**Tethered pipe inspection crawler with cable reel and tablet**

**Who needs it and why**
- Drainage contractors and municipal sewer crews survey pipes and culverts that hold silt, mud or deep water. Ordinary crawlers bog down there.
- We sell it as a ready-to-use set, about 120 a year.
- It is a premium tool. A lost crawler or a lost day costs the customer more than a better part, but the volume doesn't carry costly tooling.

**Getting in and moving**
- Works in pipes from 500 mm bore upwards.
- Goes down a 600 mm manhole on a rope. The rope point takes 450 N, jerk included.
- Drives on firm ground, in silt, and afloat across deep water.
- Climbs 15 degrees and pulls 120 N in silt.
- At least 20 m/min on firm ground.
- 200 m of cable. The operator sees how much is out.

**Seeing**
- The view rolls about the pipe's axis without limit, and tilts at least 120 degrees each way.
- For large pipes the camera's axis rises to at least 350 mm above the floor and stays level.
- It brings its own light.

**Power and recovery**
- 24 V supply, 240 W on average, 4 hours on a charge.
- With the power gone, one person can still wind the crawler in by hand.
- An emergency stop within reach at the reel.

**Handling**
- Crawler: 20 kg at most.
- Reel with its cable, ready to work: it rolls on a floor, and two people carry it with 230 N each.
- Reel within 750 x 500 x 600 mm, tablet off, for a van's floor.

**Environment**
- Sewage, grit and knocks.
- Crawler IP68 (IEC 60529). Reel splash-proof.

**Open**
- Processes and suppliers.

---

## What 200 m of cable and a 15 degree slope ask

I allow 16.5 kg for the crawler (162 N) and 7.5 kg for the cable. At the far end of a dry slope the crawler must overcome:

- its own weight: 162 x sin 15° = 42 N
- the cable's weight: 74 x sin 15° = 19 N
- the cable's drag: 74 x cos 15° x 0.4 = 29 N

That is 90 N, so the 120 N pull in silt governs the drives. Floating needs more than 16.5 litres of displacement.

## One drive for silt and deep water

| Option | Silt | Afloat | Verdict |
|---|---|---|---|
| Wheels | dig in | need floats and a propeller | too much for a 500 mm pipe |
| Tracks | good | need floats, little thrust | the same |
| Two screw drums | flights bite | drums are floats and propellers | chosen |

The drums carry opposite helices. Turning against each other they drive straight; turning together they steer.

Each core is 132 mm across and displaces about 7.1 litres. With hull (3.5) and motor pods (1.2) that makes 19 litres. A foam core of 4.5 litres limits what a holed drum can take in.

The drum axes stand 280 mm apart, with flights of 85 mm radius. In a 500 mm pipe they settle √(165² − 140²) = 87 mm below its centre, and the camera's top stands 108 mm above it.

Two starts of 184 mm lead give a helix angle of 19 degrees at the tip. At a friction of 0.3 in silt the screw is about 48 % efficient, so 60 N a drum needs 60 x 0.184 / (2π x 0.48) = 3.7 N m. The 150 W gear motors give 7.3 N m at 167 rpm, which is 30.7 m/min without slip.

## Where the battery goes

Four hours at 240 W is 960 Wh, or 40 Ah. Worn to 80 % of its capacity, such a battery would last 3.2 h, so this one has 40 / 0.8 = 50 Ah and weighs 8.8 kg. Seventy cells of 5 Ah fill about half its case. Aboard, it makes the crawler 25.3 kg on 19 litres: it sinks. So the battery rides on the reel.

At 24 V the crawler's peak of 34 A cannot pass a thin 200 m cable of 9.9 ohm. At 240 V the peak is 4.5 A and the loss 44 V, which the hull's 180 to 300 V converter accepts. The cable's screen bonds hull to reel, and the booster trips on a leak to it.

## Keeping grit out of the drums

Each motor sits in a dry pod whose snout reaches into the drum's rear end. The rear hub runs on a 60 x 78 x 10 bearing behind a grit gap and two lip seals, which rub on a replaceable stainless sleeve. This end takes the thrust.

The front bearing slides 4 mm each way on its axle. Over 530 mm, nylon grows about 2.1 mm in 40 K and printing may be 1.6 mm out, so a fixed front end would jam.

## Raising the camera without tipping it

A fixed mast at full height would not enter a 500 mm pipe, and a single arm would tilt the view. A parallelogram with 235 mm links folds onto the deck and keeps the camera level. At 55 degrees it lifts the axis from 216 to 408 mm.

Folded is the worst pose: about 4 kg x 9.81 x 0.235 = 9.2 N m, while the struts have a lever of only 23.6 mm. The 500 N actuator gives 11.8 N m and the 150 N gas spring 3.5. The lever grows to 46 mm at the top.

Afloat, a raised camera takes the stability away. Above 25 degrees a comparator therefore disables the drum drives, and if the stern is wet as well, the lift runs down.

## Roll and tilt

Both axes use a 0.6 N m gear motor.

- **Roll:** a 20:68 pair gives about 1.9 N m and 21 degrees/s. A slip ring in the hollow shaft removes the limit.
- **Tilt:** a gear train of 2:1 gives 1.1 N m. I prefer it to a belt, which would need tensioning inside a sealed arm. A screw tip in a groove stops the head at 135 degrees.

## A reel that pulls, measures and lets go

Ten layers of thirty turns between 146 and 286 mm diameter hold 204 m of 7 mm cable. The motor's 8 N m through a 15:42 belt gives about 21 N m: 150 N on a full spool, 275 N on an empty one.

One spool turn moves between 0.48 and 0.88 m of cable, so counting turns would mislead. A wheel on the traverse measures the cable itself. The traverse moves 21 / 3 = 7 mm a turn, one cable width.

The motor's brake holds 56 N m at the spool, so hand winding must bypass it. Screwing in the 170 mm crank pushes a dog out of the pulley; 125 N on the grip then gives the same 21 N m.

The rail is there to carry by. Hand slots in the side plates would open onto the spool's flanges, so the plates are closed there. In DC01 they would bring the reel to 47.1 kg, 231 N for each of two people; in 5052-H32 it weighs 42.2 kg, 207 N each. That sheet is about as strong and a third as stiff; flanges, cross bars and castor plates brace it.

## Materials and processes at 120 sets

| Pieces | Material | Process | What it asks |
|---|---|---|---|
| Drum halves | PA12, sealed | powder printing | 3 mm shell, glued spigot |
| Hull, deck, brackets, camera housings | 6061-T6 | milling | rounded pockets, flat seal faces |
| Pods, hubs | 6061-T6 | turning | concentric seats, shoulders, grooves |
| Side plates | 5052-H32 | laser, bending | flanges for stiffness |
| Panels, guards | 5052-H32 | laser, bending | clinch nuts |
| Axles, pins | 303, 304 | turning | shoulders, grooves |
| Tilt trunnions | 420 | turning, hobbing, grinding | hardened seal tracks |
| Small gears | brass, bronze, 7075 | hobbing | run-out for the hob |

Moulds for four different drum halves, at 120 each, would not pay. Castings would still need every seal face machined.

Motors, actuator, gas spring, bearings, seals, belts, reversing screw, slip rings, optics, battery and castors are bought.

## Leads

A lead clipped to the deck runs to each pod. The camera's lead follows the links and bends near their pivots. The head's loom passes through a hollow trunnion, and the cable's cores leave through the spool shaft to a second slip ring.

## Building and servicing

Electronics go into the hull first, then the deck with its post closes it. Each drum is built on its pod and drops onto the hull's lugs as a unit, so it also comes off as one. The camera is closed from the rear. On the reel, spool and traverse go in before the near side plate. Both belts have pin joints, so they change without stripping the spool.

## Check against the brief

| Target | Verdict |
|---|---|
| 500 mm pipe | met: the folded camera stays 250 − 108 = 142 mm below the crown |
| 600 mm manhole | met: 450 x 280 mm has a 530 mm diagonal |
| Rope point 450 N | met along the eye: 22 MPa in its M6 thread; not shown when the rope lifts the stern, as DIN 580 rules out a pull square to the ring: a swivelling eye must be chosen |
| Floats | 19 litres against 16.5 kg; to be tested, as is the thrust with the cable in tow |
| 120 N in silt | torque suffices; grip to be tested |
| 15 degrees | missed on a smooth dry floor with all the cable out (at most 78 N of grip against 90 N); otherwise to be tested |
| 20 m/min | missed on smooth concrete: the flights only rub crosswise there, which drives nothing forward, so tips that hold across the flight but slip along it are still to be designed. Where the flights bite, 30.7 before slip; to be tested |
| 200 m, length shown | met; wheel to be calibrated |
| Roll, tilt | met: endless, ±135 degrees |
| Camera height 350 mm | met standing still: 408 mm; while driving, 25 degrees of lift allow 315 mm, and the buyer is to be asked if large pipes can be viewed in stops |
| Own light | met: nine lamps of 4 W |
| 4 hours | 24 x 50 x 0.8 / 240 = 4.0 h at 80 % of the battery's capacity, no reserve beyond that; to be tested |
| Hand recovery | missed: nothing holds the load when the grip is let go; whether 150 to 275 N drags a dead crawler out of silt is to be tested |
| Emergency stop | met, on the reel's front |
| Crawler 20 kg | met: 15 to 16.5 kg |
| Reel rolls; 230 N each | four castors; 42.2 kg, 207 N each, 10 % to spare; to be weighed |
| Reel size | met: about 640 x 425 x 530 mm |
| Sewage, grit, knocks | not shown: wear of flights and seals, and blows on drums and windows, need a trial |
| IP68, splash-proof | to be tested, once depth and time for IP68 are agreed with the buyer |
| Cost | not costed |

Weak spots:

- On a smooth dry slope of 15 degrees grip is at most 162 x cos 15° x 0.5 = 78 N, short of the 90 N needed with all the cable out. Where the flights find nothing to bite they slide sideways, and pull little or nothing. Enough ballast would break the 20 kg limit, so a trial must show how much cable it climbs with there, (78 − 42) / 48 x 200 = 150 m at most and perhaps none, and the buyer must say whether that will do.
- The reel tips at roughly 414 x 0.251 / 0.38 = 273 N with the cable wound, and at 227 N with it all out, where the winch can pull 275 N. For a snagged crawler it must be chocked and tied back. A strap for this, from the rear of the rail to the van, must be added to the set and isn't in the model yet: it pulls from higher up than the cable, so it stops both tipping and rolling. At 275 N it bends the rail with at most 275 x 334 / 4 / 223 = 103 MPa, half of what 304 bears. The driver's current limit holds the motor to 8 N m, as its peak would double the pull.
- The crank has no ratchet and must be held under load. A pawl on the spool, swung in for hand winding only, must catch the load when the grip is let go. Its teeth, its pivot, the blow that it takes and a lever that keeps fingers off the spool have to be worked out.

## A crank that can still run back

The model that follows has no pawl. The pawl, the strap, the rope's eye, flight tips that drive on smooth concrete and the buyer's answers on the slope, the raised camera and the depth and time for IP68 must come before its release.

design.py (build123d, millimetres) builds the pieces and their assembly, and ends with product, the parts list, where each made piece names the folder of its shop programs. Part 1 of 5:

FILE: design.py
"""Screw-drive pipe inspection crawler with its cable reel and tablet."""
import functools
import math
from contextlib import contextmanager

from build123d import *


X, Y, Z = Vector(1, 0, 0), Vector(0, 1, 0), Vector(0, 0, 1)
SIDES = (-1, 1)
CUT = Mode.SUBTRACT
UP = (Align.CENTER, Align.CENTER, Align.MIN)
DOWN = (Align.CENTER, Align.CENTER, Align.MAX)

# Metric screws: coarse pitch, clearance hole, cap head, counterbore
PITCH = {2: 0.4, 2.5: 0.45, 3: 0.5, 4: 0.7, 5: 0.8, 6: 1, 8: 1.25, 12: 1.75}
CLEAR = {2: 2.4, 2.5: 2.9, 3: 3.4, 4: 4.5, 5: 5.5, 6: 6.6, 8: 9}
CAP_HEAD = {2: 3.8, 2.5: 4.5, 3: 5.5, 4: 7, 5: 8.5, 6: 10}
COUNTERBORE = {2.5: 5.2, 3: 6.2, 4: 7.8, 5: 9.5, 6: 11}
K5, N7 = 0.01, 0.01  # a bearing's seat on a shaft, over the bore, and in a housing, under the ring
H7 = 0.01  # a housing's seat over the ring that slides into it
CORNER_BREAK = 0.5  # on upright corners of pieces that are too long for the tumbler
SLIP = 0.02  # a reamed hole over the dowel or pilot that slides into it
SUNK_HEAD = 2.24  # times the thread, ISO 10642
CLINCH = {3: (4.2, 6.3, 1.5), 4: (5.4, 7.9, 2), 5: (6.4, 8.7, 2)}  # shank, body, height

# Circlips DIN 471 and 472: groove, thickness, height of the lugs, width of the back, plier holes, gap
CIRCLIPS = {8: (7.6, 0.8, 3.2, 1.5, 1.2, 1.8), 20: (19, 1.2, 4, 2.6, 2, 3.6), 60: (57, 2, 7.4, 5.8, 2.5, 6.3), 32: (33.7, 1.2, 5.4, 3.2, 2.5, 6.6), 78: (81, 2.5, 8.5, 6.8, 3, 10)}

# Toothed belts: the pulleys' teeth, pitch, width and the belt's teeth
SPOOL_BELT, TRAVERSE_BELT = ((15, 42), 10, 16, 78), ((22, 66), 5, 10, 136)


def centres(belt):
    """How far apart its pulleys stand when it is taut."""
    (small, large), pitch, _, teeth = belt
    free, unlike = (teeth - (small + large) / 2) * pitch, (large - small) * pitch / math.pi
    return round((free + math.sqrt(free ** 2 - 2 * unlike ** 2)) / 4, 1)


# Drums; along their axis they are measured in the crawler's x
DRUM_Y, FLIGHT_R, CORE_R, DRUM_WALL = 140, 85, 66, 3
DRUM_Z = FLIGHT_R
LEAD, STARTS, CREST_AT = 184, 2, 215  # a crest faces outward at CREST_AT
FLIGHT_ROOT, FLIGHT_TIP = 8, 2.5
FLIGHT_JOINT = 0.05  # along the axis, each half's blades end so far short of the seam, for the glue
DRUM_TAIL, DRUM_SEAM, DRUM_NOSE = -239.5, 40, 323
NOSE = [(CORE_R, 215), (64, 250), (59, 275), (51, 295), (40, 312), (28, DRUM_NOSE)]
TAIL = [(50, DRUM_TAIL), (57, -222), (63, -200), (CORE_R, -170)]
CREST = [(-230, 52), (-205, 73), (-175, FLIGHT_R), (245, FLIGHT_R), (270, 78), (290, 64), (309, 39)]
LEFT_PHASE = -55
NOSE_SEAT, NOSE_SCREW_R, NOSE_SCREW_AT, NOSE_SCREW_FLOOR = 293, 38, 100, 299
FRONT_HUB_D, REAR_HUB_D, HUB_SCREW_AT, NOSE_BEARING = 48, 90, -235.5, 301.5
LINER_D, LINER_END, HUB_SEAL_D, HUB_SEAL_AT = 94, -216, 88, -222.5
COUPLING_AF, COUPLING = 32, (-192, -168)
FOAM_D, FOAM_L = 120, 400  # keeps a holed drum afloat

# Motor pods
POD_D, POD_FRONT, POD_REAR, LID_END, GLAND_X = 88, -255, -322, -350, -296
MOTOR_FACE, MOTOR_D, MOTOR_END, SNOUT_END = -200, 52, -318, -194
POD_THREAD, POD_SCREW_R, POD_SLEEVE, SLEEVE_WALL, SLEEVE_GRIP = 78, 38, (-234, -215), 0.25, 0.09
POD_SPIGOT, HUB_BEARING, HUB_SHIM_T, POD_SPACER_L = 66, (-214, -204), 0.5, 4

# Brackets, lugs and nose caps
BRACKET_T, FRONT_BRACKET_X, REAR_BRACKET_X = 12, 327, POD_FRONT
BRACKET_TOP, RING_R, STRUT = 139, 27.5, 7
FLUTE_W, FLUTE_DEPTH = 3, 0.8
LUG_END, LUG_TOP, LUG_H = 80, 123, 20
LUG_FOOT, LUG_FOOT_H, LUG_FOOT_T, LUG_SCREW_Z, LUG_PINS = 30, 26, 12, 7, (0, 30)
LUG_HOLES, LUG_TAPS, LUG_SCREWS = (57.5, 65, 72.5), (61, 69), (9, 23)
LUG_DOWELS = (54, 75)  # they take the moment of the drum's thrust
CAP_R, CAP_L, CAP_HOLE_R = 27, 26, 17

# Hull and deck
HULL_W, HULL_Z, SEAM_Z, DECK_Z, HULL_SKIN = 49, 93, 129, 151, 2.5  # HULL_W: half the width
STERN_X, BULKHEAD_X, BOW_X, CHINE_X, CHINE_Z, LIP_Z = -276, 341, 384, 358, 110, 138
ROOM_W, ROOM_NARROW, ROOM, RIM_H = 44, 36.5, (-262, 336), 12.5
RIM_Y, RIM_SCREWS, BOW_SCREW, STERN_SCREW = 43.5, range(-205, 276, 96), (331, 37), (-270, 30)
BOW_W, BOW_T, BOW_SIDE_SCREWS, BOW_SIDE_Z, LIP_GUSSET = 46.4, 1.5, (349, 374), 143, 4
PAD_Z = 103  # top of the bosses on the hull's floor
CONVERTER_X, TERMINALS_X, CONTROL_X, MODEM_X = -165, -50, 60, 200
CONVERTER_L, SOCKET_Z, EYE_Z, EYE_THREAD, VALVE_AT = 117, 112, 140, 9, (-252, 0)
CHINE_NOTCH, CHINE_NOTCH_W, CHINE_NOTCH_H, BOW_DIMPLE = (317, 339), 7, 6.5, (45, 147.5)
DRUM_ELBOW, LIFT_ELBOW, ELBOW_TURN, CLIPS_X, CLIP_T, CLIP_REACH = (45, 27), (-35, 33), 150, RIM_SCREWS[0:3:2], 1.6, 9.5
WATER_SENSOR_AT = (24, 104)  # 22 under the waterline

# Lift: a parallelogram, drawn folded
LINK_L, LINK_Y, LINK_T, CHEEK_Y, PIN_D, PIN_CLIP_Y = 235, 33.1, 6, 32, 8, 39.2
LOWER_PIVOT, UPPER_PIVOT = (-128, 181), (-144, 203)
STRUT_FOOT, STRUT_HEAD, STRUT_Y, LIFT_RANGE = (-85, 165), (50, 190), 12.75, 55
EYE_BORE, EYE_W = 10, 10
POST_X, POST_W, POST_TOP, POST_WALL, POST_ELBOW_X = (-243, -139), 39, 193, 5, -205
MOUNT_X, MOUNT_W, MOUNT_WALL = 72, 44, 10

# Camera; heights are from the roll axis
ROLL_Z = 216
FLANGE_R, FLANGE_FLAT, FLANGE_X = 64, 31, (200, 215)
FLANGE_SCREW, INNER_SCREW_R, FLANGE_LAMP_R = (23, 58.5), 44, 57
BASE_REAR, BASE_FLOOR, BASE_SKIN, BASE_ROOM, BASE_ELBOW = 153, 163, 3, (52, 33, 58), (175, -33)
REAR_BOX_X, REAR_BOX_W, REAR_BOX_Z, REAR_LENS_Y, REAR_LAMP_Y = 120, 52, (23, 61), -18, 18
REAR_SIDE_SCREW_X, REAR_SIDE_SCREW_PITCH = 136, 13
HUB_END, MOTOR_PLATE_X, DOWEL_SLOT = 194, (182, 185), 1
ROLL_SLEEVE, GEAR_PILOT, GEAR_PILOT_L, PLATE_DOWEL, ROTOR_SLEEVE, ROTOR_SLEEVE_D = (209.5, 219), 28, 2, (46, -24), (207, 213), 11
ROLL_SEALS, ROLL_SEAL_W, ROLL_BORE, FELT_T = 214, 4, 9.5, 1.2  # the seals' backs meet at ROLL_SEALS
MAGNET_D, MAGNET_H, HALL_L, ROLL_HOME_R, TILT_HOME_R, TILT_RANGE, STOP_R, STOP_GROOVE, STOP_ASIDE = 4, 2, 4, 24, 35, 135, 25, 5, 23
MODULE, GEAR_TEETH, PINION_TEETH, PINION_ANGLE, BACKLASH = 1, 68, 20, 24, 0.1
NECK_D, NECK_X, FORK_X, FORK_W, FORK_H, FORK_SIDE = 76, ROLL_SLEEVE[1], (224, 364), 48, 35, 19
FORK_GAP, FORK_SEAM, BRIDGE_X, COVER_END, LAMP_CAP_L = 29, 37, 277, 352, 13
COVER_SCREWS, COVER_SCREW_Z, FORK_LAMP_Y, CAP_SCREW_Z = (229, 286, 344), 26, 38.5, 21.5
COVER_REAR_SCREW, TEST_PLUG_X, TIP_GROOVES, TIP_GROOVE_W = 228.5, 246, (355.5, 360), 2.2
TILT_X, TILT_MOTOR_Y = 328, -26
TILT_SEALS, TILT_SEAL_W, TILT_BOSS_Y, TILT_BOSS_D, TRACK_D = 32, 3, 40, 28, 14.97  # the seals' backs meet at TILT_SEALS
TILT_MODULE, TILT_BACKLASH, TILT_TEETH, TILT_FACE, IDLER_PIN = 0.8, 0.03, (18, 32, 32, 36), (40.7, 45.5), (5, 14, 6)  # pinion, two idlers, wheel; the pin's diameter, length and grip
TILT_AXES = [TILT_X - TILT_MODULE * (sum(TILT_TEETH[k:]) - (teeth + TILT_TEETH[-1]) / 2) for k, teeth in enumerate(TILT_TEETH)]
HEAD_R, HEAD_W, HEAD_FACE, HEAD_BORE, HEAD_SEAM = 49, 28, 43, 68, 25
WINDOW, HEAD_LAMP_ANGLE, HEAD_LAMP_R, LASER_Y, LASER_Z, LASER_WINDOW = (43, 29), 52, 47.5, 19, 31, 6
WINDOW_SEAT, SIGHT, LASER_X, LASER_D, LASER_L, LASER_WIRE_Y, LOOM_BORE = 3.7, (31, 22), 30.5, 4, 10, 18.3, 7.5
LAMP_L, LAMP_W, LAMP_DEPTH, LED_PITCH, LAMP_PAD_T = 29, 14, 10, 15, 0.2
FLANGE_RECESS, CAP_RECESS, HEAD_RECESS = (35, 17, 8.49, 1.2), (32, 15.8, 7.89, 0.8), (31, 18, 3.2, 1.5)  # round the lamps: length, width, corner radius, depth
HEAD_LINE_Y, HEAD_LINE_W = 9, 1.2

# Boards: length, width, hole spacings
BOARD_T, LAMP_BOARD, CAMERA_BOARD, CONTROL_BOARD = 1.6, (27, 12, 0.8), (64, 36, 56, 28), (100, 60, 92, 52)
CAMERA_PLUGS = {"lead": (-27.5, 0), "rear": (-18.5, -13.5), "slip ring": (-2.5, -13.5), "roll motor": (15.5, -13.5), "flange lamps": (27.5, -2)}
CONTROL_PLUGS = {"supply": (-44, 0), "actuator": (-20, 24), "camera": (-20, -24), "modem": (44, 0), "drivers": (22, -24), "sensors": (20, 24)}

# Reel, in a frame of its own: x out of the open front, the spool's axis at x = 0
REEL_AT, REEL_TURN = (47, 537), -1
SHEET, BEND_R = 2, 2
REEL_W, PLATE_LIP = 155, 26
REEL_FRONT, REEL_REAR, PLATE_Z, SHOULDER_Z, PLATE_TOP, TOP_FRONT = 288, -276, 118, 423, 516, 199
NOTCH = [(REEL_REAR, 466), (-193, 411), (-193, 251), (REEL_REAR, 203)]
SPOOL_Z, SPOOL_R, SPOOL_W, SPOOL_T, CORE_D, TETHER_D, PACK_R = 280, 158, 105, 3, 140, 7, 143
SPOOL_HUB_R, TIE_D, REEL_BELT_Y, CORE_WALL = 28, 10, 129, 3
RING_H, PULLEY_SEAT, PULLEY_SCREW_Y, CORES_HOLE_Y = 11.5, -116, -119.6, 100
JUNCTION_R, JUNCTION_W, JUNCTION_L, TETHER_END, TETHER_SLOT_L = (45, 71.5), 26, 32, (62, 99), 54
DOG, DOG_TRAVEL, DOG_PLATE_D, DOG_PLATE_T, FREE_SEAT_D, PULLEY_BUSH_D = (8, 45, 7), 7, 70, 6, 23, 26  # the spool's clutch
SPRING_D, SPRING_WIRE, SPRING_TURNS, SPRING_FREE, SPRING_L = 9, 1, 10, 31, 25
CRANK_R, CRANK_D, CRANK_NECK, CRANK_NOSE, CRANK_T, CRANK_THREAD, GRIP_L, CRANK_X, CRANK_CLIP_H = 170, 22, 30, 31, 6, 14, 80, -255, 16
COVER_R, COVER_H, COVER_SCREW = 68, 23, 36
TRAVERSE_X, SCREW_Z, ROD_Z, SCREW_LEAD, CARRIAGE_Y, TRAVERSE = centres(TRAVERSE_BELT), 283, 356, 21, 44, 100
TRAVERSE_SCREWS = [(TRAVERSE_X, 373), (TRAVERSE_X - 18, 301), (TRAVERSE_X + 18, 301)]
WHEEL_R, PINCH_D, PINCH, ROLLER_X, ROLLER_Z, ROLLER_GAP = 28, 20, 0.8, TRAVERSE_X + 48, 403, 10
WHEEL_RIM, ROLLER_L, BRIDGE_T, FRAME_X, FRAME_FOOT, FENDER_X, FENDER_H = 66, 35, 9, (ROLLER_X - 13.5, ROLLER_X + 11), 346, (TRAVERSE_X - 12, TRAVERSE_X + 27), 16
HORN_X, HORN_R, ROLLER_PIN_L, WHEEL_CAP_L = ROLLER_X - 3, 3 * TETHER_D, 50, 5
TRAVERSE_BRACKET_T, BELT_SETTING = 11, 3
RAIL_D, RAIL_WALL, RAIL_Y, RAIL_Z, RAIL_X, RAIL_BEND = 14, 2.5, 167, 480, (-328, 296), 35
RAIL_BOSSES, BARS, BAR, HANDLE_AT = (-232, 200), (-170, 140), 16, (-268, 502)
PANEL_W, PANEL_Z, PANEL_X, CONSOLE_ANGLE = 127, 524, (-240, 196), 75
PANEL_SKIRT, FASCIA_CORNER, FASCIA_T, EARTH_AT = 12, 6, 2.5, (142, 136)
TRAY_X, TRAY_W, GASKET_W, GASKET_T, GASKET_GAP = (BARS[0] - 14, BARS[1] + 14), 122, 6, 3, 2
BUTTONS, STOP_Y, FASCIA_W, FASCIA_L, FASCIA_SCREW_Y = (-26, 42), -92, 149, 48, 141
CASTOR_H, CASTOR_D, CASTOR_Y, CASTOR_HOLES = 108, 80, 112, (80, 60)
SKID_X, SKID_L, SKID_W = (238, -226), 112, 157
BOX_X, BOX_W, BOX_TOP, BOX_SCREWS = (152, 270), 116, 208, (-103, 38, 66, 92)
BOX_TOP_SCREW_AT, LIP_SCREW_X, RING_LEAD_CLIP_AT = (259, 88), 238, (-141, 458)
REEL_MOTOR_ANGLE, MOTOR_MOUNT_X, MOTOR_MOUNT_T, MOTOR_MOUNT_R, MOTOR_SLOT_X, MOTOR_SLOTS = 28, (182, 264), 6, 9, 253, (-8, 38, 84)
REEL_MOTOR_AT = tuple(Vector(0, SPOOL_Z) + Vector(centres(SPOOL_BELT), 0).rotate(Axis.Z, -REEL_MOTOR_ANGLE))[:2]
GUARD_T, GUARD_Y, GUARD_FOOT, HOOD_X, HOOD_H = 1.5, {-1: 120, 1: 117}, 14, (167, 284), 58
NEAR_GUARD = [(-66, 220), (165, 220), (165, 340), (-66, 340)]
MOTOR_LEADS_X, MOTOR_LEADS_Y = (128, 108), -141  # where the power and the signal cable cross it
FAR_GUARD = [(-82, 214), (150, 126), (252, 126), (252, 192), (24, 362), (-82, 362)]
HATCH, HATCH_POINTS = ((150, 248), (130, 194)), [(143, 162), (262, 162)]  # for the spool's belt
BATTERY_X, BATTERY_W, BATTERY_Z, SHELF_X = (-326, -176), 118, (208, 356), (-270, -172)
HOLDER_AT, HOLDER_D, HOLDER_L, SIDE_SOCKET_AT = (28, 146), 56, 90, (184, 454)
TABLET, TABLET_AT, TABLET_TURN, TABLET_LEAN = (261, 177, 6.2), (118, -12), -27, 34


# ---------------------------------------------------------------- features

def at(point, way, across=None):
    """A place whose z points along way: out of the face, for a hole or a screw."""
    way = Vector(way).normalized()
    across = Vector(across) if across is not None else (X if abs(way.X) < 0.9 else Y)
    return Location(Plane(origin=point, z_dir=way, x_dir=across - way * across.dot(way)))


def under(places, depth):
    return [p * Pos(0, 0, -depth) for p in places]


def facing(places, depth):
    """The same places on the far face of a wall of that depth."""
    return [p * Rot(180, 0, 0) for p in under(places, depth)]


def ring_of(r, count, start, z, way=Z):
    turns = [math.radians(start + k * 360 / count) for k in range(count)]
    return [at((r * math.cos(a), r * math.sin(a), z), way) for a in turns]


def across_x(x):
    """A sketch plane that reads (y, z)."""
    return Plane.YZ.offset(x)


def across_y(y):
    """A sketch plane that reads (x, z); its normal is -y."""
    return Plane.XZ.offset(-y)


def block(x, y, z, mode=Mode.ADD):
    with Locations((min(x), min(y), min(z))):
        Box(abs(x[1] - x[0]), abs(y[1] - y[0]), abs(z[1] - z[0]), align=(Align.MIN,) * 3, mode=mode)


def rod(d, z0, z1, place=Location(), mode=Mode.ADD):
    with Locations(place * Pos(0, 0, min(z0, z1))):
        Cylinder(d / 2, abs(z1 - z0), align=UP, mode=mode)


def outline(points, radius=0):
    with BuildSketch() as s:
        Polygon(*points, align=None)
        if radius:
            fillet(s.vertices(), radius)
    return s.sketch


def panel(u, v, radius=0):
    return outline([(min(u), min(v)), (max(u), min(v)), (max(u), max(v)), (min(u), max(v))], radius)


def disc(d):
    with BuildSketch() as s:
        Circle(d / 2)
    return s.sketch


def hexagon(across_flats):
    with BuildSketch() as s:
        RegularPolygon(across_flats / 2, 6, major_radius=False)
    return s.sketch


def octagon(flat, diagonal, radius=0):
    """flat: half the width; diagonal: the sum of both coordinates on the corner faces."""
    b = diagonal - flat
    return outline([(flat, -b), (flat, b), (b, flat), (-b, flat), (-flat, b), (-flat, -b), (-b, -flat), (b, -flat)], radius)


def prism(sketch, plane, amount, mode=Mode.ADD):
    plane = Plane(plane) if isinstance(plane, Location) else plane
    extrude(plane * sketch, amount=abs(amount), dir=plane.z_dir * math.copysign(1, amount), mode=mode)


def turned(profile, plane=Plane.XZ, axis=Axis.Z):
    """Revolves (diameter, length) corners."""
    revolve(plane * outline([(d / 2, z) for d, z in profile]), axis)


def bore(places, d, depth):
    with Locations(*places):
        Cylinder(d / 2, depth, align=DOWN, mode=CUT)


def seat(places, d, depth):
    """A bore for a bearing, bush, seal or spigot, with its lead-in."""
    bore(places, d, depth)
    with Locations(*places):
        Cone(d / 2 - 0.5, d / 2 + 0.5, 1, align=DOWN, mode=CUT)


def slot(places, d, travel, depth):
    """A hole drawn out along its place's x."""
    with BuildSketch() as s:
        SlotCenterToCenter(travel, d)
    for place in places:
        prism(s.sketch, place, -depth, CUT)


def tap(places, m, grip):
    """A blind thread for a screw that enters by grip."""
    bore(places, m, round(grip + 1.5 * PITCH[m], 1))
    bore(places, m - PITCH[m], round(grip + 3 * PITCH[m] + 0.3, 1))


def counterbore(places, m, depth, sink):
    bore(places, CLEAR[m], depth)
    bore(places, COUNTERBORE[m], sink)


def countersink(places, m, depth):
    bore(places, CLEAR[m], depth)
    head = SUNK_HEAD * m / 2
    with Locations(*places):
        Cone(0.5, head, head - 0.5, align=DOWN, mode=CUT)


def grown(sketch, amount):
    return Face(sketch.faces()[0].outer_wire().offset_2d(amount))


def blended(sketch, radius):
    """With its inside corners rounded for the end mill."""
    return grown(grown(sketch, radius), -radius)


def cord_groove(path, plane, cord):
    """An O-ring's groove along the edge of the sketch path: squeezed by a quarter, filled to three quarters."""
    prism(grown(path, 0.7 * cord) - grown(path, -0.7 * cord), plane, -0.75 * cord, CUT)


def clip_groove(d, z, way):
    """The corners of a circlip's groove in a shaft or bore, from the face that the ring holds."""
    floor, t = CIRCLIPS[round(d)][:2]
    end = z + way * (t + (0.15 if t >= 2 else 0.1))
    return [(d, z), (floor, z), (floor, end), (d, end)]


def flange(plane, a, b, legs, t=SHEET, r=BEND_R):
    """Bent legs (angle, straight length) on the edge a to b of a flat that stands t high on plane; they leave to the edge's right."""
    a, b = plane.from_local_coords(a), plane.from_local_coords(b)
    out = (b - a).normalized().cross(plane.z_dir)
    p, heading, sides = Vector(0, t / 2), 0, ([], [])
    point = lambda q, angle, s: q + Vector(0, s * t / 2).rotate(Axis.Z, angle)
    for angle, length in legs:
        centre = p + Vector(0, math.copysign(r + t / 2, angle)).rotate(Axis.Z, heading)
        arc = [(centre + (p - centre).rotate(Axis.Z, angle * k / 2), heading + angle * k / 2) for k in range(3)]
        heading += angle
        p = arc[2][0] + Vector(length, 0).rotate(Axis.Z, heading)
        for s, edges in zip(SIDES, sides):
            edges += [Edge.make_three_point_arc(*(point(*q, s) for q in arc)), Edge.make_line(point(*arc[2], s), point(p, heading, s))]
    ends = [Edge.make_line((0, 0), (0, t)), Edge.make_line(point(p, heading, -1), point(p, heading, 1))]
    section = Plane(origin=a, x_dir=out, z_dir=out.cross(plane.z_dir)) * Face(Wire(sides[0] + sides[1] + ends))
    extrude(section, amount=(b - a).length, dir=(b - a).normalized())


def gear_outline(teeth, module=MODULE, backlash=BACKLASH):
    """Involute teeth at 20 degrees, one centred on +x."""
    pitch_r, pressure = module * teeth / 2, math.radians(20)
    base, root, tip = pitch_r * math.cos(pressure), pitch_r - 1.25 * module, pitch_r + module
    involute = lambda r: math.tan(a := math.acos(min(base / r, 1))) - a
    half = lambda r: (math.pi * module / 2 - backlash) / (2 * pitch_r) + involute(pitch_r) - involute(r)
    polar = lambda r, a: Vector(r * math.cos(a), r * math.sin(a))
    radii, step, edges = [root + (tip - root) * k / 5 for k in range(6)], 2 * math.pi / teeth, []
    for k in range(teeth):
        rise, fall = ([polar(r, k * step + s * half(r)) for r in radii] for s in SIDES)
        edges += [Edge.make_spline(rise), Edge.make_three_point_arc(rise[-1], polar(tip, k * step), fall[-1]), Edge.make_spline(fall[::-1]),
                  Edge.make_three_point_arc(fall[0], polar(root, (k + 0.5) * step), polar(root, (k + 1) * step - half(root)))]
    return Face(Wire(edges))


# ---------------------------------------------------------------- drums

def between(rows, z):
    """The value at z on a smooth curve through rows (z, value) that never overshoots them."""
    rates = [(b[1] - a[1]) / (b[0] - a[0]) for a, b in zip(rows, rows[1:])]
    slopes = [rates[0], *(2 * p * q / (p + q) if p * q > 0 else 0 for p, q in zip(rates, rates[1:])), rates[-1]]
    k = max(0, min(sum(r[0] <= z for r in rows) - 1, len(rates) - 1))
    h = rows[k + 1][0] - rows[k][0]
    t = (z - rows[k][0]) / h
    return (1 + 2 * t) * (1 - t) ** 2 * rows[k][1] + t * (1 - t) ** 2 * h * slopes[k] + t * t * (3 - 2 * t) * rows[k + 1][1] + t * t * (t - 1) * h * slopes[k + 1]


def flight(z0, z1):
    """One left-handed blade between two stations; its root lies inside the shell."""
    core, count, rails = [(z, r) for r, z in TAIL + NOSE], round((z1 - z0) / LEAD * 24), ([], [], [], [])
    for k in range(count + 1):
        z = z0 + (z1 - z0) * k / count
        a = math.pi - 2 * math.pi * (z - CREST_AT) / LEAD
        root, tip = between(core, z) - 9, between(CREST, z)
        for rail, (r, dz) in zip(rails, ((root, -FLIGHT_ROOT), (tip, -FLIGHT_TIP), (tip, FLIGHT_TIP), (root, FLIGHT_ROOT))):
            rail.append(Vector(r * math.cos(a), r * math.sin(a), z + dz / 2))
    curves = [Edge.make_spline(rail, parameters=list(range(count + 1))) for rail in rails]
    faces = [Face.make_surface_from_curves(a, b) for a, b in zip(curves, curves[1:] + curves[:1])]
    return Solid(Shell(faces + [Face(Wire.make_polygon([rail[k] for rail in rails])) for k in (0, -1)])).fix()


def butting_flight(end, way):
    """From the station end to the seam, which lies toward way. It stops there at full thickness, and its corner clears the other half's shell."""
    with BuildPart() as p:
        add(flight(*sorted((end, DRUM_SEAM - way * FLIGHT_JOINT))))
        rod(2 * CORE_R + 0.4, DRUM_SEAM, DRUM_SEAM + way * 30, mode=CUT)
    return p.part


def drum_section(rows, wall=0):
    """Half the core's section from an end to the seam; wall moves it inward."""
    rows = [(r - wall, z) for r, z in rows]
    way = math.copysign(1, rows[-1][1])
    with BuildSketch(Plane.XZ.rotated((0, 0, 75))) as s:
        with BuildLine():
            Spline(rows, tangents=[(0, way), (rows[-1][0] - rows[-2][0], rows[-1][1] - rows[-2][1])])
            Polyline(rows[-1], (0, rows[-1][1]), (0, DRUM_SEAM), (rows[0][0], DRUM_SEAM), rows[0])
        make_face()
    return s.sketch


NOSE_SCREWS = ring_of(NOSE_SCREW_R, 3, NOSE_SCREW_AT, NOSE_SCREW_FLOOR)
HUB_SCREWS = [Rot(0, 0, a) * at((50.2, 0, HUB_SCREW_AT), X) for a in range(45, 360, 90)]


@functools.cache
def make_right_drum_front():
    """Its blades butt on those of the rear half, which clocks the two."""
    with BuildPart() as p:
        revolve(drum_section(NOSE), Axis.Z)
        blade = butting_flight(CREST[-1][0], -1)
        with PolarLocations(0, STARTS):
            add(blade)
        revolve(drum_section(NOSE[:3] + [(51.5, NOSE_SEAT)], DRUM_WALL), Axis.Z, mode=CUT)
        rod(FRONT_HUB_D + 0.4, NOSE_SEAT, DRUM_NOSE, mode=CUT)
        counterbore(under(NOSE_SCREWS, -25), 4, 35, 25)
    return p.part


@functools.cache
def make_right_drum_rear():
    inner = 2 * (CORE_R - DRUM_WALL)
    with BuildPart() as p:
        revolve(drum_section(TAIL[::-1]), Axis.Z)
        blade = butting_flight(CREST[0][0], 1)
        with PolarLocations(0, STARTS):
            add(blade)
        rod(inner - 0.4, DRUM_SEAM, DRUM_SEAM + 12)  # the halves are glued on this spigot
        socket, web = LINER_D + 0.4, COUPLING[1] + 2
        room_behind = [(0, DRUM_TAIL), (socket, DRUM_TAIL), (socket, -214), (111, -214), (119.5, -200), (inner - 1, web), (46, web), (46, COUPLING[0] + 3), (0, COUPLING[0] + 3)]
        room_ahead = [(0, web + 4), (inner, web + 4), (inner, DRUM_SEAM - 10), (inner - 6, DRUM_SEAM - 4), (inner - 6, DRUM_SEAM + 12), (0, DRUM_SEAM + 12)]
        for room in (room_behind, room_ahead):
            revolve(Plane.XZ * outline([(d / 2, z) for d, z in room]), Axis.Z, mode=CUT)
        with BuildSketch(Plane.XY.offset(COUPLING[0])):
            RegularPolygon(COUPLING_AF / 2 + 0.2, 6, major_radius=False)
        extrude(amount=web - COUPLING[0], mode=CUT)  # the coupling's socket in the bulkhead
        countersink(HUB_SCREWS, 3, 6)
        bore(under(HUB_SCREWS, -4), SUNK_HEAD * 3, 4)
    return p.part


def make_left_drum_front():
    with BuildPart() as p:
        add(mirror(make_right_drum_front(), Plane.YZ, mode=Mode.PRIVATE))
    return p.part


def make_left_drum_rear():
    with BuildPart() as p:
        add(mirror(make_right_drum_rear(), Plane.YZ, mode=Mode.PRIVATE))
    return p.part


def make_foam_core():
    return make_disc(FOAM_D, 0, FOAM_L)


def make_front_hub():
    """A closed cup, bedded in sealant. A 6804 bearing and two 20 x 35 x 7 seals go in from the nose."""
    seals = NOSE_BEARING + 7
    with BuildPart() as p:
        turned([(0, 290.5), (66, 290.5), (66, 283), (86, 283), (86, NOSE_SEAT), (FRONT_HUB_D, NOSE_SEAT), (FRONT_HUB_D, 297), (41, 297), (41, DRUM_NOSE - 6), (FRONT_HUB_D, DRUM_NOSE - 6), (FRONT_HUB_D, DRUM_NOSE - 0.5),
                (FRONT_HUB_D - 1, DRUM_NOSE), (36, DRUM_NOSE), (35, DRUM_NOSE - 0.5), (35, seals), (33, seals), (32 - N7, seals - 0.5), (32 - N7, NOSE_BEARING), (28, NOSE_BEARING), (28, NOSE_SEAT), (0, NOSE_SEAT)])
        tap(under(NOSE_SCREWS, NOSE_SCREW_FLOOR - NOSE_SEAT), 4, 6)
    return p.part


def make_front_axle():
    """Bearing and seals slide 4 each way on it, for the drum's tolerance and its growth with heat."""
    tip, end = NOSE_BEARING - 4.5, FRONT_BRACKET_X + BRACKET_T + 10
    with BuildPart() as p:
        turned([(0, 320), (14, 320), (14, tip), (18.5, tip), (19.98, tip + 1), (19.98, FRONT_BRACKET_X), (12, FRONT_BRACKET_X), (12, 335.5), (9.4, 335.5), (9.4, 338.5), (12, 338.5), (12, end - 1), (10, end), (0, end)])
        tap([at((0, 0, end), Z)], 5, 7)
    return p.part


def make_nose_cap():
    with BuildPart() as p:
        with BuildSketch(Plane.XZ):
            with BuildLine():
                dome = RadiusArc((CAP_R, 2), (6, CAP_L), -CAP_R)
                Polyline(dome @ 1, (4.75, CAP_L), (4.75, 20), (2.75, 20), (2.75, 10.5), (13, 10.5), (13, 0), (CAP_R, 0), dome @ 0)
            make_face()
        revolve(axis=Axis.Z)
        bore([Pos(-CAP_HOLE_R, 0, CAP_L)], 3, CAP_L)
    return p.part


def make_drum_liner():
    """Bedded in the drum's tail. Its mouth is wider than the hub's O-ring, which passes the screw holes freely and then meets a 15 degree lead-in."""
    mouth, land = REAR_HUB_D + 0.1, HUB_SEAL_D + 0.1
    with BuildPart() as p:
        turned([(mouth + 1, DRUM_TAIL), (LINER_D, DRUM_TAIL), (LINER_D, LINER_END - 0.5), (LINER_D - 1, LINER_END), (land, LINER_END), (land, HUB_SCREW_AT + 7.5), (mouth, HUB_SCREW_AT + 3.5), (mouth, DRUM_TAIL + 0.5)])
        bore(HUB_SCREWS, CLEAR[3], 6)
    return p.part


def make_rear_hub():
    """A grit gap, two 65 x 80 x 8 seals, a 60 x 78 x 10 bearing, a shim that keeps the lugs off its inner ring, and its DIN 472 circlip."""
    groove = [(HUB_SEAL_D, HUB_SEAL_AT - 1.7), (HUB_SEAL_D - 3.8, HUB_SEAL_AT - 1.7), (HUB_SEAL_D - 3.8, HUB_SEAL_AT + 1.7), (HUB_SEAL_D, HUB_SEAL_AT + 1.7)]
    with BuildPart() as p:
        turned([(81, -241.5), (98, -241.5), (98, DRUM_TAIL), (REAR_HUB_D, DRUM_TAIL), (REAR_HUB_D, HUB_SCREW_AT + 3.5), (HUB_SEAL_D, HUB_SCREW_AT + 4.5), *groove, (HUB_SEAL_D, -218),
                (86, -217), (86, -198), (84, -197), (79, -197), (78, -197.5), *clip_groove(78, HUB_BEARING[1] + HUB_SHIM_T, 1)[::-1], (78, HUB_BEARING[0]), (73, HUB_BEARING[0]),
                (73, -216), (80, -216), (80, -232), (81, -232.5)])
        bore(under(HUB_SCREWS, 4), 3, 7)
    return p.part


POD_SCREWS = ring_of(POD_SCREW_R, 6, 0, POD_FRONT)
MOTOR_SCREWS = ring_of(20, 4, 45, SNOUT_END)
POD_GLAND = at((0, POD_D / 2 - 1, GLAND_X), Y)


def make_motor_pod():
    """The snout carries the bearing and the seals' wear sleeve, takes the gearbox's 25 pilot and four M5 on 40, and leads its heat out to the water.
    A 12 x 19 x 3 seal shuts it off from the drum. A spacer sets its circlip out of the plane of the hub's."""
    spigot_end = POD_FRONT + BRACKET_T
    with BuildPart() as p:
        turned([(POD_THREAD + 3, POD_REAR), (POD_D, POD_REAR), (POD_D, POD_FRONT), (POD_SPIGOT - 0.05, POD_FRONT), (POD_SPIGOT - 0.05, spigot_end), (65, spigot_end + 0.8),
                (65, POD_SLEEVE[0]), *((65 - 2 * SLEEVE_WALL + SLEEVE_GRIP, z) for z in POD_SLEEVE), (64, HUB_BEARING[0]),
                (60 + K5, HUB_BEARING[0]), *clip_groove(60 + K5, HUB_BEARING[1] + POD_SPACER_L, 1),
                (60 + K5, SNOUT_END - 0.5), (59, SNOUT_END), (19.6, SNOUT_END), (19, SNOUT_END - 0.3), (19, SNOUT_END - 3), (25.1, SNOUT_END - 3),
                (25.1, MOTOR_FACE), (MOTOR_D + 1, MOTOR_FACE), (MOTOR_D + 1, -217), (59, -220), (59, POD_FRONT - 10),
                (76.5, POD_FRONT - 10), (76.5, POD_FRONT - 12), (82, POD_FRONT - 12), (82, GLAND_X + 12), (76.5, GLAND_X + 12), (76.5, POD_REAR + 17), (POD_THREAD, POD_REAR + 17), (POD_THREAD, POD_REAR + 6), (POD_THREAD + 2, POD_REAR + 6), (POD_THREAD + 2, POD_REAR + 0.5)])
        tap(POD_SCREWS, 4, 6)
        countersink(MOTOR_SCREWS, 5, SNOUT_END - MOTOR_FACE)
        block((-20, 20), (POD_D / 2 - 1, POD_D), (GLAND_X - 10, GLAND_X + 10), CUT)
        bore([POD_GLAND], 12, 8)
    return p.part


def make_pod_spacer():
    """Slim enough for the lugs of the hub's circlip to pass round it."""
    return make_ring(60.1, 62.6, POD_SPACER_L)


def make_pod_lid():
    """M78 x 1.5 behind a radial O-ring."""
    with BuildPart() as p:
        turned([(0, LID_END), (60, LID_END), (66, LID_END + 3), (66, POD_REAR - 9), (78, POD_REAR - 9), (POD_D, POD_REAR - 4), (POD_D, POD_REAR), (79.9, POD_REAR), (79.9, POD_REAR + 1.5),
                (77, POD_REAR + 1.5), (77, POD_REAR + 4.3), (79.9, POD_REAR + 4.3), (79.9, POD_REAR + 5.5), (75.6, POD_REAR + 5.5), (75.6, POD_REAR + 8.5), (POD_THREAD, POD_REAR + 8.5),
                (POD_THREAD, POD_REAR + 13), (POD_THREAD - 2, POD_REAR + 14), (71, POD_REAR + 14), (71, POD_REAR - 4), (61, POD_REAR - 4), (61, LID_END + 4), (59, LID_END + 3), (0, LID_END + 3)])
        bore(ring_of(36, 2, 0, POD_REAR - 9, -Z), 3, 3.2)  # for a pin spanner
    return p.part


COUPLING_SCREW = at((0, COUPLING_AF / 2, sum(COUPLING) / 2), Y)


def make_coupling():
    with BuildPart() as p:
        with BuildSketch(Plane.XY.offset(COUPLING[0])):
            RegularPolygon(COUPLING_AF / 2, 6, major_radius=False)
            Circle(6, mode=CUT)
        extrude(amount=COUPLING[1] - COUPLING[0])
        block((-2, 2), (0, 7.8), COUPLING, CUT)  # DIN 6885 keyway
        bore([COUPLING_SCREW], 4, 9)
    return p.part


def make_drum_motor():
    with BuildPart() as p:
        turned([(0, MOTOR_END), (MOTOR_D - 4, MOTOR_END), (MOTOR_D - 2, MOTOR_END + 1), (MOTOR_D - 2, MOTOR_FACE - 62), (MOTOR_D, MOTOR_FACE - 62), (MOTOR_D, MOTOR_FACE), (25, MOTOR_FACE),
                (25, MOTOR_FACE + 2.8), (12.2, MOTOR_FACE + 2.8), (12.2, MOTOR_FACE - 10), (0, MOTOR_FACE - 10)])
        bore(under(MOTOR_SCREWS, SNOUT_END - MOTOR_FACE), 5, 10)
        bore(ring_of(19, 2, 0, MOTOR_END, -Z), 3, 6)
    return p.part


def make_drum_motor_shaft():
    with BuildPart() as p:
        rod(12, MOTOR_FACE - 10, COUPLING[1])
        prism(panel((-2, 2), (COUPLING[0] + 2, COUPLING[1] - 2), 1.99), across_y(3.5), -5, CUT)
    return p.part


def make_key(width, height, length):
    with BuildPart() as p:
        prism(panel((-width / 2, width / 2), (-length / 2, length / 2), width / 2 - 0.01), across_y(0), -height)
    return p.part


def make_drum_driver():
    with BuildPart() as p:
        rod(54, MOTOR_END - 4, MOTOR_END)
        block((-14, 14), (-20, 20), (MOTOR_END - 16, MOTOR_END - 4))
        bore(ring_of(19, 2, 0, MOTOR_END), 3.4, 4)
    return p.part


# ---------------------------------------------------------------- brackets

BRACKET_SCREWS = [at((BRACKET_T / 2, y, BRACKET_TOP), Z) for y in LUG_TAPS]
BRACKET_DOWELS = [at((BRACKET_T / 2, y, LUG_TOP), -Z) for y in LUG_DOWELS]


def bracket_outline(ring_r):
    """Seen along the crawler: an arm on the lug, a post beside it, and two struts to the ring."""
    lug_z, post, ring = LUG_TOP - LUG_H, LUG_END + 0.5, Vector(DRUM_Y, DRUM_Z)

    def tangent(point, side):
        d = Vector(point) - ring
        return tuple(ring + d.normalized().rotate(Axis.Z, side * math.degrees(math.acos(ring_r / d.length))) * ring_r)[:2]

    knee, heel = (post + STRUT, BRACKET_TOP), (post, lug_z + 3)
    with BuildSketch() as s:
        Polygon((HULL_W + 0.5, LUG_TOP), (post, LUG_TOP), heel, tangent(heel, 1), tuple(ring)[:2], tangent(knee, -1), knee, (HULL_W + 0.5, BRACKET_TOP), align=None)
        with Locations(ring):
            Circle(ring_r)
        fillet(s.vertices().sort_by_distance((post, LUG_TOP))[0], 2.2)
    return s.sketch


def make_front_bracket():
    """On both faces a slot runs along the arm, and a flute round the lug and down the lower strut."""
    post, level = LUG_END + 0.5 + STRUT / 2, LUG_TOP + STRUT / 2
    with BuildSketch() as flute:
        with BuildLine():
            FilletPolyline((HULL_W + 5.5, level), (post, level), (post, 107.7), (109, 79), radius=4)
            offset(amount=FLUTE_W / 2)
        make_face()
    with BuildPart() as p:
        prism(bracket_outline(RING_R), across_x(0), BRACKET_T)
        with BuildSketch(across_x(0)) as window:
            Polygon((87.5, 131.5), (87.5, 109.5), (DRUM_Y - 14, DRUM_Z - 15), (DRUM_Y + 6, DRUM_Z + 20), align=None)
            with Locations((DRUM_Y, DRUM_Z)):
                Circle(RING_R, mode=CUT)
            fillet(window.vertices(), 3.2)
        extrude(amount=BRACKET_T, mode=CUT)
        chamfer(p.edges().filter_by(Plane.YZ), 0.5)
        for x, way in ((0, 1), (BRACKET_T, -1)):
            prism(panel((HULL_W + 4, LUG_END + 4), (BRACKET_TOP - 7.5, BRACKET_TOP - 2.5), 2.4), across_x(x), way, CUT)
            prism(flute.sketch, across_x(x), way * FLUTE_DEPTH, CUT)
        bore([at((BRACKET_T, DRUM_Y, DRUM_Z), X)], 12.1, BRACKET_T)
        bore(BRACKET_SCREWS, CLEAR[4], BRACKET_TOP - LUG_TOP)
        bore(BRACKET_DOWELS, 4, 5)
    return p.part


def make_rear_bracket():
    """Like the front one, with a ring for the pod."""
    with BuildPart() as p:
        prism(bracket_outline(POD_D / 2), across_x(0), BRACKET_T)
        axis = at((BRACKET_T, DRUM_Y, DRUM_Z), X, Y)
        seat([axis, *facing([axis], BRACKET_T)], POD_SPIGOT, BRACKET_T)
        holes = [axis * q for q in ring_of(POD_SCREW_R, 6, 0, 0)]
        countersink(holes + facing(holes, BRACKET_T), 4, BRACKET_T)  # from both faces, so that one piece serves both sides
        bore(BRACKET_SCREWS, CLEAR[4], BRACKET_TOP - LUG_TOP)
        bore(BRACKET_DOWELS, 4, 5)
    return p.part


LUG_FOOT_SCREWS = [at((-BRACKET_T / 2 - x, LUG_FOOT_T, s * LUG_SCREW_Z), Y) for x in LUG_SCREWS for s in SIDES]
LUG_FOOT_DOWELS = [at((-x, 0, 0), Y) for x in LUG_PINS]


def make_lug():
    """The origin lies on the hull's side, where two dowels locate it. Tapped above and below, so that one piece serves all four corners."""
    half, length = BRACKET_T / 2, LUG_END - HULL_W
    with BuildPart() as p:
        with BuildSketch(Plane.XY.offset(-LUG_H / 2)) as s:
            Polygon((half, 0), (half, length), (-half, length), (-half, LUG_FOOT_T), (-half - LUG_FOOT, LUG_FOOT_T), (-half - LUG_FOOT, 0), align=None)
            fillet(s.vertices().sort_by_distance((-half, LUG_FOOT_T))[0], 3.2)
        extrude(amount=LUG_H)
        block((-half - LUG_FOOT, -half - 0.5), (0, LUG_FOOT_T), (-LUG_FOOT_H / 2, LUG_FOOT_H / 2))
        chamfer(p.edges().filter_by(Axis.X).group_by(Axis.Y)[-1], 2)
        seat([at((half, y - HULL_W, 0), X) for y in LUG_HOLES], 4.2, BRACKET_T + 3.2)
        tap([at((0, y - HULL_W, s * LUG_H / 2), s * Z) for y in LUG_TAPS for s in SIDES], 4, 6)
        bore([at((0, y - HULL_W, s * LUG_H / 2), s * Z) for y in LUG_DOWELS for s in SIDES], 4.1, 5.5)
        bore(LUG_FOOT_SCREWS, CLEAR[5], LUG_FOOT_T)
        seat(facing(LUG_FOOT_DOWELS, 0), 4 + SLIP, 5.2)
    return p.part


def lug_place(x, side, foot):
    """foot: the way along x that its foot runs."""
    return Location(Plane(origin=(x + BRACKET_T / 2, side * HULL_W, LUG_TOP - LUG_H / 2), x_dir=-foot * X, z_dir=-foot * side * Z))


LUGS = [lug_place(x, s, foot) for x, foot in ((FRONT_BRACKET_X, -1), (REAR_BRACKET_X, 1)) for s in SIDES]


# ---------------------------------------------------------------- hull and deck

DECK_SCREWS = [at((x, s * y, DECK_Z), Z) for x, y in [(x, RIM_Y) for x in RIM_SCREWS if x not in CLIPS_X] + [STERN_SCREW] for s in SIDES]
CLIP_SCREWS = [at((x, s * RIM_Y, DECK_Z), Z, s * Y) for x in CLIPS_X for s in SIDES]
BOW_SCREWS = [at((BOW_SCREW[0], s * BOW_SCREW[1], DECK_Z), Z) for s in SIDES]
CHEEK_SCREWS = [at((x, s * HULL_W, BOW_SIDE_Z), s * Y) for x in BOW_SIDE_SCREWS for s in SIDES]
POST_SCREWS = [at((x, s * (POST_W - 9), DECK_Z - HULL_SKIN), -Z) for x in (POST_X[0] + 9, POST_X[1] - 9) for s in SIDES]
TETHER_SOCKET = at((STERN_X, 0, SOCKET_Z), -X)
TOW_EYE = at((STERN_X, 0, EYE_Z), -X, Z)
WATER_SENSOR = at((STERN_X, *WATER_SENSOR_AT), -X)
DRUM_ELBOWS = [Pos(DRUM_ELBOW[0], s * DRUM_ELBOW[1], DECK_Z) * Rot(0, 0, s * ELBOW_TURN) for s in SIDES]
ACTUATOR_ELBOW = Pos(*LIFT_ELBOW, DECK_Z) * Rot(0, 0, ELBOW_TURN)


def corners(length, width, z=0):
    return [at((u * length / 2, v * width / 2, z), Z) for u in SIDES for v in SIDES]


CONVERTER_HOLES, MODEM_HOLES, TERMINAL_HOLES = corners(106.7, 50.8), corners(72, 42), [at((s * 26, 0, 0), Z) for s in SIDES]
CONTROL_HOLES = corners(*CONTROL_BOARD[2:])
ON_FLOOR = {x: [Pos(x, 0, PAD_Z) * h for h in holes] for x, holes in ((CONVERTER_X, CONVERTER_HOLES), (TERMINALS_X, TERMINAL_HOLES), (CONTROL_X, CONTROL_HOLES), (MODEM_X, MODEM_HOLES))}


@functools.cache
def hull_room():
    """The dry room seen from above: the wall steps in round each rim screw, and behind the lugs."""
    slope, side = ROOM_W - ROOM_NARROW, []
    for x in RIM_SCREWS:
        side += [(x - 4 - slope, ROOM_W), (x - 4, ROOM_NARROW), (x + 4, ROOM_NARROW), (x + 4 + slope, ROOM_W)]
    side = [(ROOM[0], ROOM_NARROW), *side[2:-2], (ROOM[1] - 16, ROOM_NARROW), (ROOM[1], ROOM_NARROW - 16)]
    return outline([(x, -y) for x, y in side] + side[::-1], 6.5)


def hull_seal_path():
    return grown(hull_room(), 2.5)

def make_hull():
    floor = HULL_Z + HULL_SKIN
    with BuildPart() as p:
        prism(outline([(STERN_X, HULL_Z), (BULKHEAD_X, HULL_Z), (CHINE_X, CHINE_Z), (BULKHEAD_X, CHINE_Z), (BULKHEAD_X, SEAM_Z), (STERN_X, SEAM_Z)]), across_y(HULL_W), 2 * HULL_W)
        chamfer(p.edges().filter_by(Axis.Z), CORNER_BREAK)
        prism(hull_room(), Plane.XY.offset(SEAM_Z), floor - SEAM_Z, CUT)
        for s in SIDES:  # between the lugs the wall is thinned under the rim
            prism(panel((RIM_SCREWS[0] + 20, RIM_SCREWS[-1] - 20), (s * (ROOM_W + HULL_SKIN), s * 70), 6.5), Plane.XY.offset(HULL_Z), SEAM_Z - RIM_H - HULL_Z, CUT)
        for s in SIDES:
            prism(panel(CHINE_NOTCH, (s * (HULL_W - CHINE_NOTCH_W), s * 70), 6.5), Plane.XY.offset(HULL_Z), CHINE_NOTCH_H, CUT)
        prism(panel((CONVERTER_X - CONVERTER_L / 2, CONVERTER_X + CONVERTER_L / 2), (-28.5, 28.5), 2), Plane.XY.offset(floor), PAD_Z - floor)  # carries the converter's heat into the water
        for x, places in ON_FLOOR.items():
            for place in places * (x != CONVERTER_X):
                rod(7, floor - PAD_Z, 0, place)
            tap(places, 3, 5)
        cord_groove(hull_seal_path(), Plane.XY.offset(SEAM_Z), 1.5)
        tap(under(DECK_SCREWS + CLIP_SCREWS + BOW_SCREWS, DECK_Z - SEAM_Z), 4, 8)
        tap(under([lug * s for lug in LUGS for s in LUG_FOOT_SCREWS], LUG_FOOT_T), 5, 8)
        bore([lug * s for lug in LUGS for s in LUG_FOOT_DOWELS], 4, 5)
        bore([TETHER_SOCKET], 16, ROOM[0] - STERN_X)
        bore([WATER_SENSOR], 12, ROOM[0] - STERN_X)
    return p.part


def make_deck():
    gusset = [(BULKHEAD_X + LIP_GUSSET, SEAM_Z), (BULKHEAD_X + LIP_GUSSET + LIP_Z - SEAM_Z, LIP_Z)]
    with BuildPart() as p:
        prism(outline([(STERN_X, SEAM_Z), *gusset, (BOW_X, LIP_Z), (BOW_X, DECK_Z), (STERN_X, DECK_Z)]), across_y(HULL_W), 2 * HULL_W)
        chamfer(p.edges().filter_by(Axis.Z).group_by(Axis.X)[-1], 1.5)
        chamfer(p.edges().filter_by(Axis.Z).group_by(Axis.X)[0], CORNER_BREAK)
        chamfer(p.edges().group_by(Axis.Z)[-1], 0.8)
        prism(hull_room(), Plane.XY.offset(SEAM_Z), DECK_Z - HULL_SKIN - SEAM_Z, CUT)
        prism(panel((BULKHEAD_X, BOW_X - 2), (-BOW_W - 0.1, BOW_W + 0.1), 2.2), Plane.XY.offset(SEAM_Z), DECK_Z - 2.5 - SEAM_Z, CUT)  # the bow plate's cheeks stand in here
        prism(panel((-224, -158), (-24, 24), 6.5), Plane.XY.offset(DECK_Z), -HULL_SKIN, CUT)  # wire way into the lift post
        countersink(DECK_SCREWS, 4, DECK_Z - SEAM_Z)
        bore(CLIP_SCREWS + BOW_SCREWS, CLEAR[4], DECK_Z - SEAM_Z)
        bore(POST_SCREWS, CLEAR[4], HULL_SKIN)
        bore(CHEEK_SCREWS, CLEAR[3], HULL_W - BOW_W)
        bore(DRUM_ELBOWS, 20.2, HULL_SKIN)
        bore([ACTUATOR_ELBOW], 12.2, HULL_SKIN)
        bore([at((*VALVE_AT, DECK_Z), Z)], 6.2, HULL_SKIN)
        tap([TOW_EYE], 6, EYE_THREAD)
        bore([at((BOW_X, s * BOW_DIMPLE[0], BOW_DIMPLE[1]), X) for s in SIDES], 2.5, 1.2)
    return p.part


def make_bow_plate():
    foot, head = Vector(CHINE_X - 0.5, 0, CHINE_Z + 0.5), Vector(BOW_X - 3, 0, LIP_Z + 0.5)
    slope, flat = (head - foot).normalized(), BOW_W - 2 * BOW_T
    plane, length = Plane(origin=foot, x_dir=slope, z_dir=slope.cross(Y)), (head - foot).length
    inward = [q + plane.z_dir * 3 * BOW_T for q in (foot, head)]
    cheek = [(q.X, q.Z) for q in inward] + [(inward[1].X + 1, DECK_Z - 3), (BULKHEAD_X + 3, DECK_Z - 3), (BULKHEAD_X + 3, SEAM_Z - 1), (BULKHEAD_X + 0.5, SEAM_Z - 3.5), (BULKHEAD_X + 0.5, inward[0].Z)]
    with BuildPart() as p:
        prism(panel((0, length), (-flat, flat)), plane, BOW_T)
        flange(plane, (0, -flat), (length, -flat), [(90, BOW_T)], BOW_T, BOW_T)
        flange(plane, (length, flat), (0, flat), [(90, BOW_T)], BOW_T, BOW_T)
        for s in SIDES:
            prism(outline(cheek), across_y(s * BOW_W), s * BOW_T)
        bore(under(CHEEK_SCREWS, HULL_W - BOW_W), CLINCH[3][0], BOW_T)
    return p.part


def make_module(length, width, height, holes, foot):
    """A bought electronic unit on a foot plate."""
    with BuildPart() as p:
        prism(panel((-length / 2, length / 2), (-width / 2, width / 2), 2), Plane.XY, height)
        bore(under(holes, -height), CLEAR[3], height)
        for hole in holes:
            rod(9, foot, height, hole, CUT)
    return p.part


def make_board(size):
    with BuildPart() as p:
        prism(panel((-size[0] / 2, size[0] / 2), (-size[1] / 2, size[1] / 2), 2), Plane.XY, BOARD_T)
        bore(corners(*size[2:], BOARD_T), 3.2, BOARD_T)
    return p.part


def make_control_board():
    return make_board(CONTROL_BOARD)


def make_camera_board():
    return make_board(CAMERA_BOARD)


def make_tether_socket():
    with BuildPart() as p:
        turned([(0, -16), (16, -16), (16, 0), (24, 0), (24, 4), (18, 4), (18, 18), (12, 18), (12, 6), (0, 6)])
    return p.part


def make_tether_plug():
    with BuildPart() as p:
        turned([(0, 6), (11.8, 6), (11.8, 18), (18, 18), (18, 6), (25, 6), (26, 7), (26, 30), (22, 32), (22, 70), (16, 76), (10, 108), (0, 108)])
    return p.part


def make_elbow(m, collar, height, spout_d, reach):
    """A sealed right-angle bulkhead connector with a knurled ring; the lead leaves along +x."""
    body, ribs = collar - 2, 16
    with BuildPart() as p:
        turned([(0, -7), (m, -7), (m, 0), (collar, 0), (collar, 4), (body - 2, 4), (body - 2, 5), (body, 5), (body, height - 1), (body - 2, height), (0, height)])
        bore(ring_of(collar / 2, ribs, 180 / ribs, 4), 1.2, 3)
        rod(spout_d, 0, reach, at((0, 0, (height + 4) / 2), X))
    return p.part


def make_water_sensor():
    with BuildPart() as p:
        turned([(0, -14), (12, -14), (12, 0), (16, 0), (16, 1), (9, 1), (9, 6), (0, 10.5)])
        prism(hexagon(14), Plane.XY, 5)
    return p.part


def make_gland(m):
    hole, across_flats, neck, cap, height = {12: (7, 15, 12, 16.7, 22), 16: (8, 19, 15.2, 21.2, 25)}[m]
    with BuildPart() as p:
        turned([(hole, -8), (m, -8), (m, 0), (neck, 3.5), (neck, 5.5), (cap, 5.5), (cap, height - 5), (neck, height), (hole, height)])
        prism(hexagon(across_flats) - disc(hole), Plane.XY, 3.5)
    return p.part


def make_cable_clip(d):
    """A P-clip for a cable, which runs along y; the origin lies under its screw."""
    loop = at((CLIP_REACH, 0, d / 2 + 1), Y)
    with BuildPart() as p:
        block((-4, CLIP_REACH), (-4, 4), (0, CLIP_T))
        rod(d + 2.2, -4, 4, Pos(0, 0, 0.2) * loop)
        rod(d, -4, 4, loop, CUT)
        bore([Pos(0, 0, CLIP_T)], CLEAR[4], CLIP_T)
    return p.part


def make_fill_valve():
    with BuildPart() as p:
        turned([(0, -8), (6, -8), (6, 0), (10, 0), (10, 4), (8, 4), (8, 12), (7, 13), (0, 13)])
    return p.part


def make_tow_eye():
    """DIN 580; it points along the rope."""
    with BuildPart() as p:
        turned([(0, -EYE_THREAD), (6, -EYE_THREAD), (6, 0), (20, 0), (20, 4), (14, 6), (0, 6)])
        with Locations(at((0, 0, 18.5), X)):
            Torus(14, 4)
    return p.part


# ---------------------------------------------------------------- lift

def pivots(points, shift=0):
    """Bush seats on both cheeks."""
    return [at((x + shift, s * CHEEK_Y, z), s * Y) for x, z in points for s in SIDES]


def tongue(shift, foot):
    """The cheek round both pivots, seen from the side, standing on the height foot."""
    (lx, lz), (ux, uz) = LOWER_PIVOT, UPPER_PIVOT
    return outline([(x + shift, z) for x, z in ((ux - 9, foot), (lx + 10, foot), (lx + 10, lz + 8), (ux + 4, uz + 8), (ux - 5, uz + 8), (ux - 9, uz + 4))])


POST_ELBOW = Pos(POST_ELBOW_X, 0, POST_TOP) * Rot(0, 0, -60)


def post_seal_path():
    return panel((POST_X[0] + POST_WALL / 2, POST_X[1] - POST_WALL / 2), (POST_WALL / 2 - POST_W, POST_W - POST_WALL / 2), 6)


def make_lift_post():
    front, ear_end, ear_top = LOWER_PIVOT[0] + 10, STRUT_FOOT[0] + 8, LOWER_PIVOT[1] - 10
    a, b, w = POST_X[0] + POST_WALL, POST_X[1] - POST_WALL, POST_W - POST_WALL
    room = [(a, w - 14), (a + 14, w), (b - 14, w), (b, w - 14)]
    with BuildPart() as p:
        with BuildSketch(across_y(POST_W)) as side:
            Polygon((POST_X[0], DECK_Z), (ear_end, DECK_Z), (ear_end, ear_top), (POST_X[1], ear_top), (POST_X[1], POST_TOP), (POST_X[0], POST_TOP), align=None)
            fillet(side.vertices().sort_by_distance((POST_X[1], ear_top))[0], 3.2)
        extrude(amount=2 * POST_W)
        prism(tongue(0, ear_top), across_y(CHEEK_Y), 2 * CHEEK_Y)
        prism(panel((front, 0), (-LINK_Y, LINK_Y), 5.5), Plane.XY.offset(DECK_Z), ear_top - DECK_Z, CUT)  # leaves two ears for the struts' pin
        block((POST_X[0], front), (10 - CHEEK_Y, CHEEK_Y - 10), (POST_TOP, 220), CUT)
        prism(panel((POST_X[1], 0), (10 - CHEEK_Y, CHEEK_Y - 10), 5.5), Plane.XY.offset(DECK_Z), 50, CUT)
        prism(outline([(x, -y) for x, y in room] + room[::-1], 6.5), Plane.XY.offset(DECK_Z), POST_TOP - HULL_SKIN - DECK_Z, CUT)
        cord_groove(post_seal_path(), Plane(origin=(0, 0, DECK_Z), x_dir=X, z_dir=-Z), 1.5)
        tap(under(POST_SCREWS, HULL_SKIN), 4, 7.5)
        seat(pivots([LOWER_PIVOT, UPPER_PIVOT]), 10, 10)
        seat([at((STRUT_FOOT[0], s * POST_W, STRUT_FOOT[1]), s * Y) for s in SIDES], PIN_D, POST_W - LINK_Y)
        bore([POST_ELBOW], 12.2, HULL_SKIN)
    return p.part


MOUNT_SCREWS = [at((BASE_REAR - MOUNT_WALL, s * 38, ROLL_Z + z), -X) for s in SIDES for z in (-31, -1)]
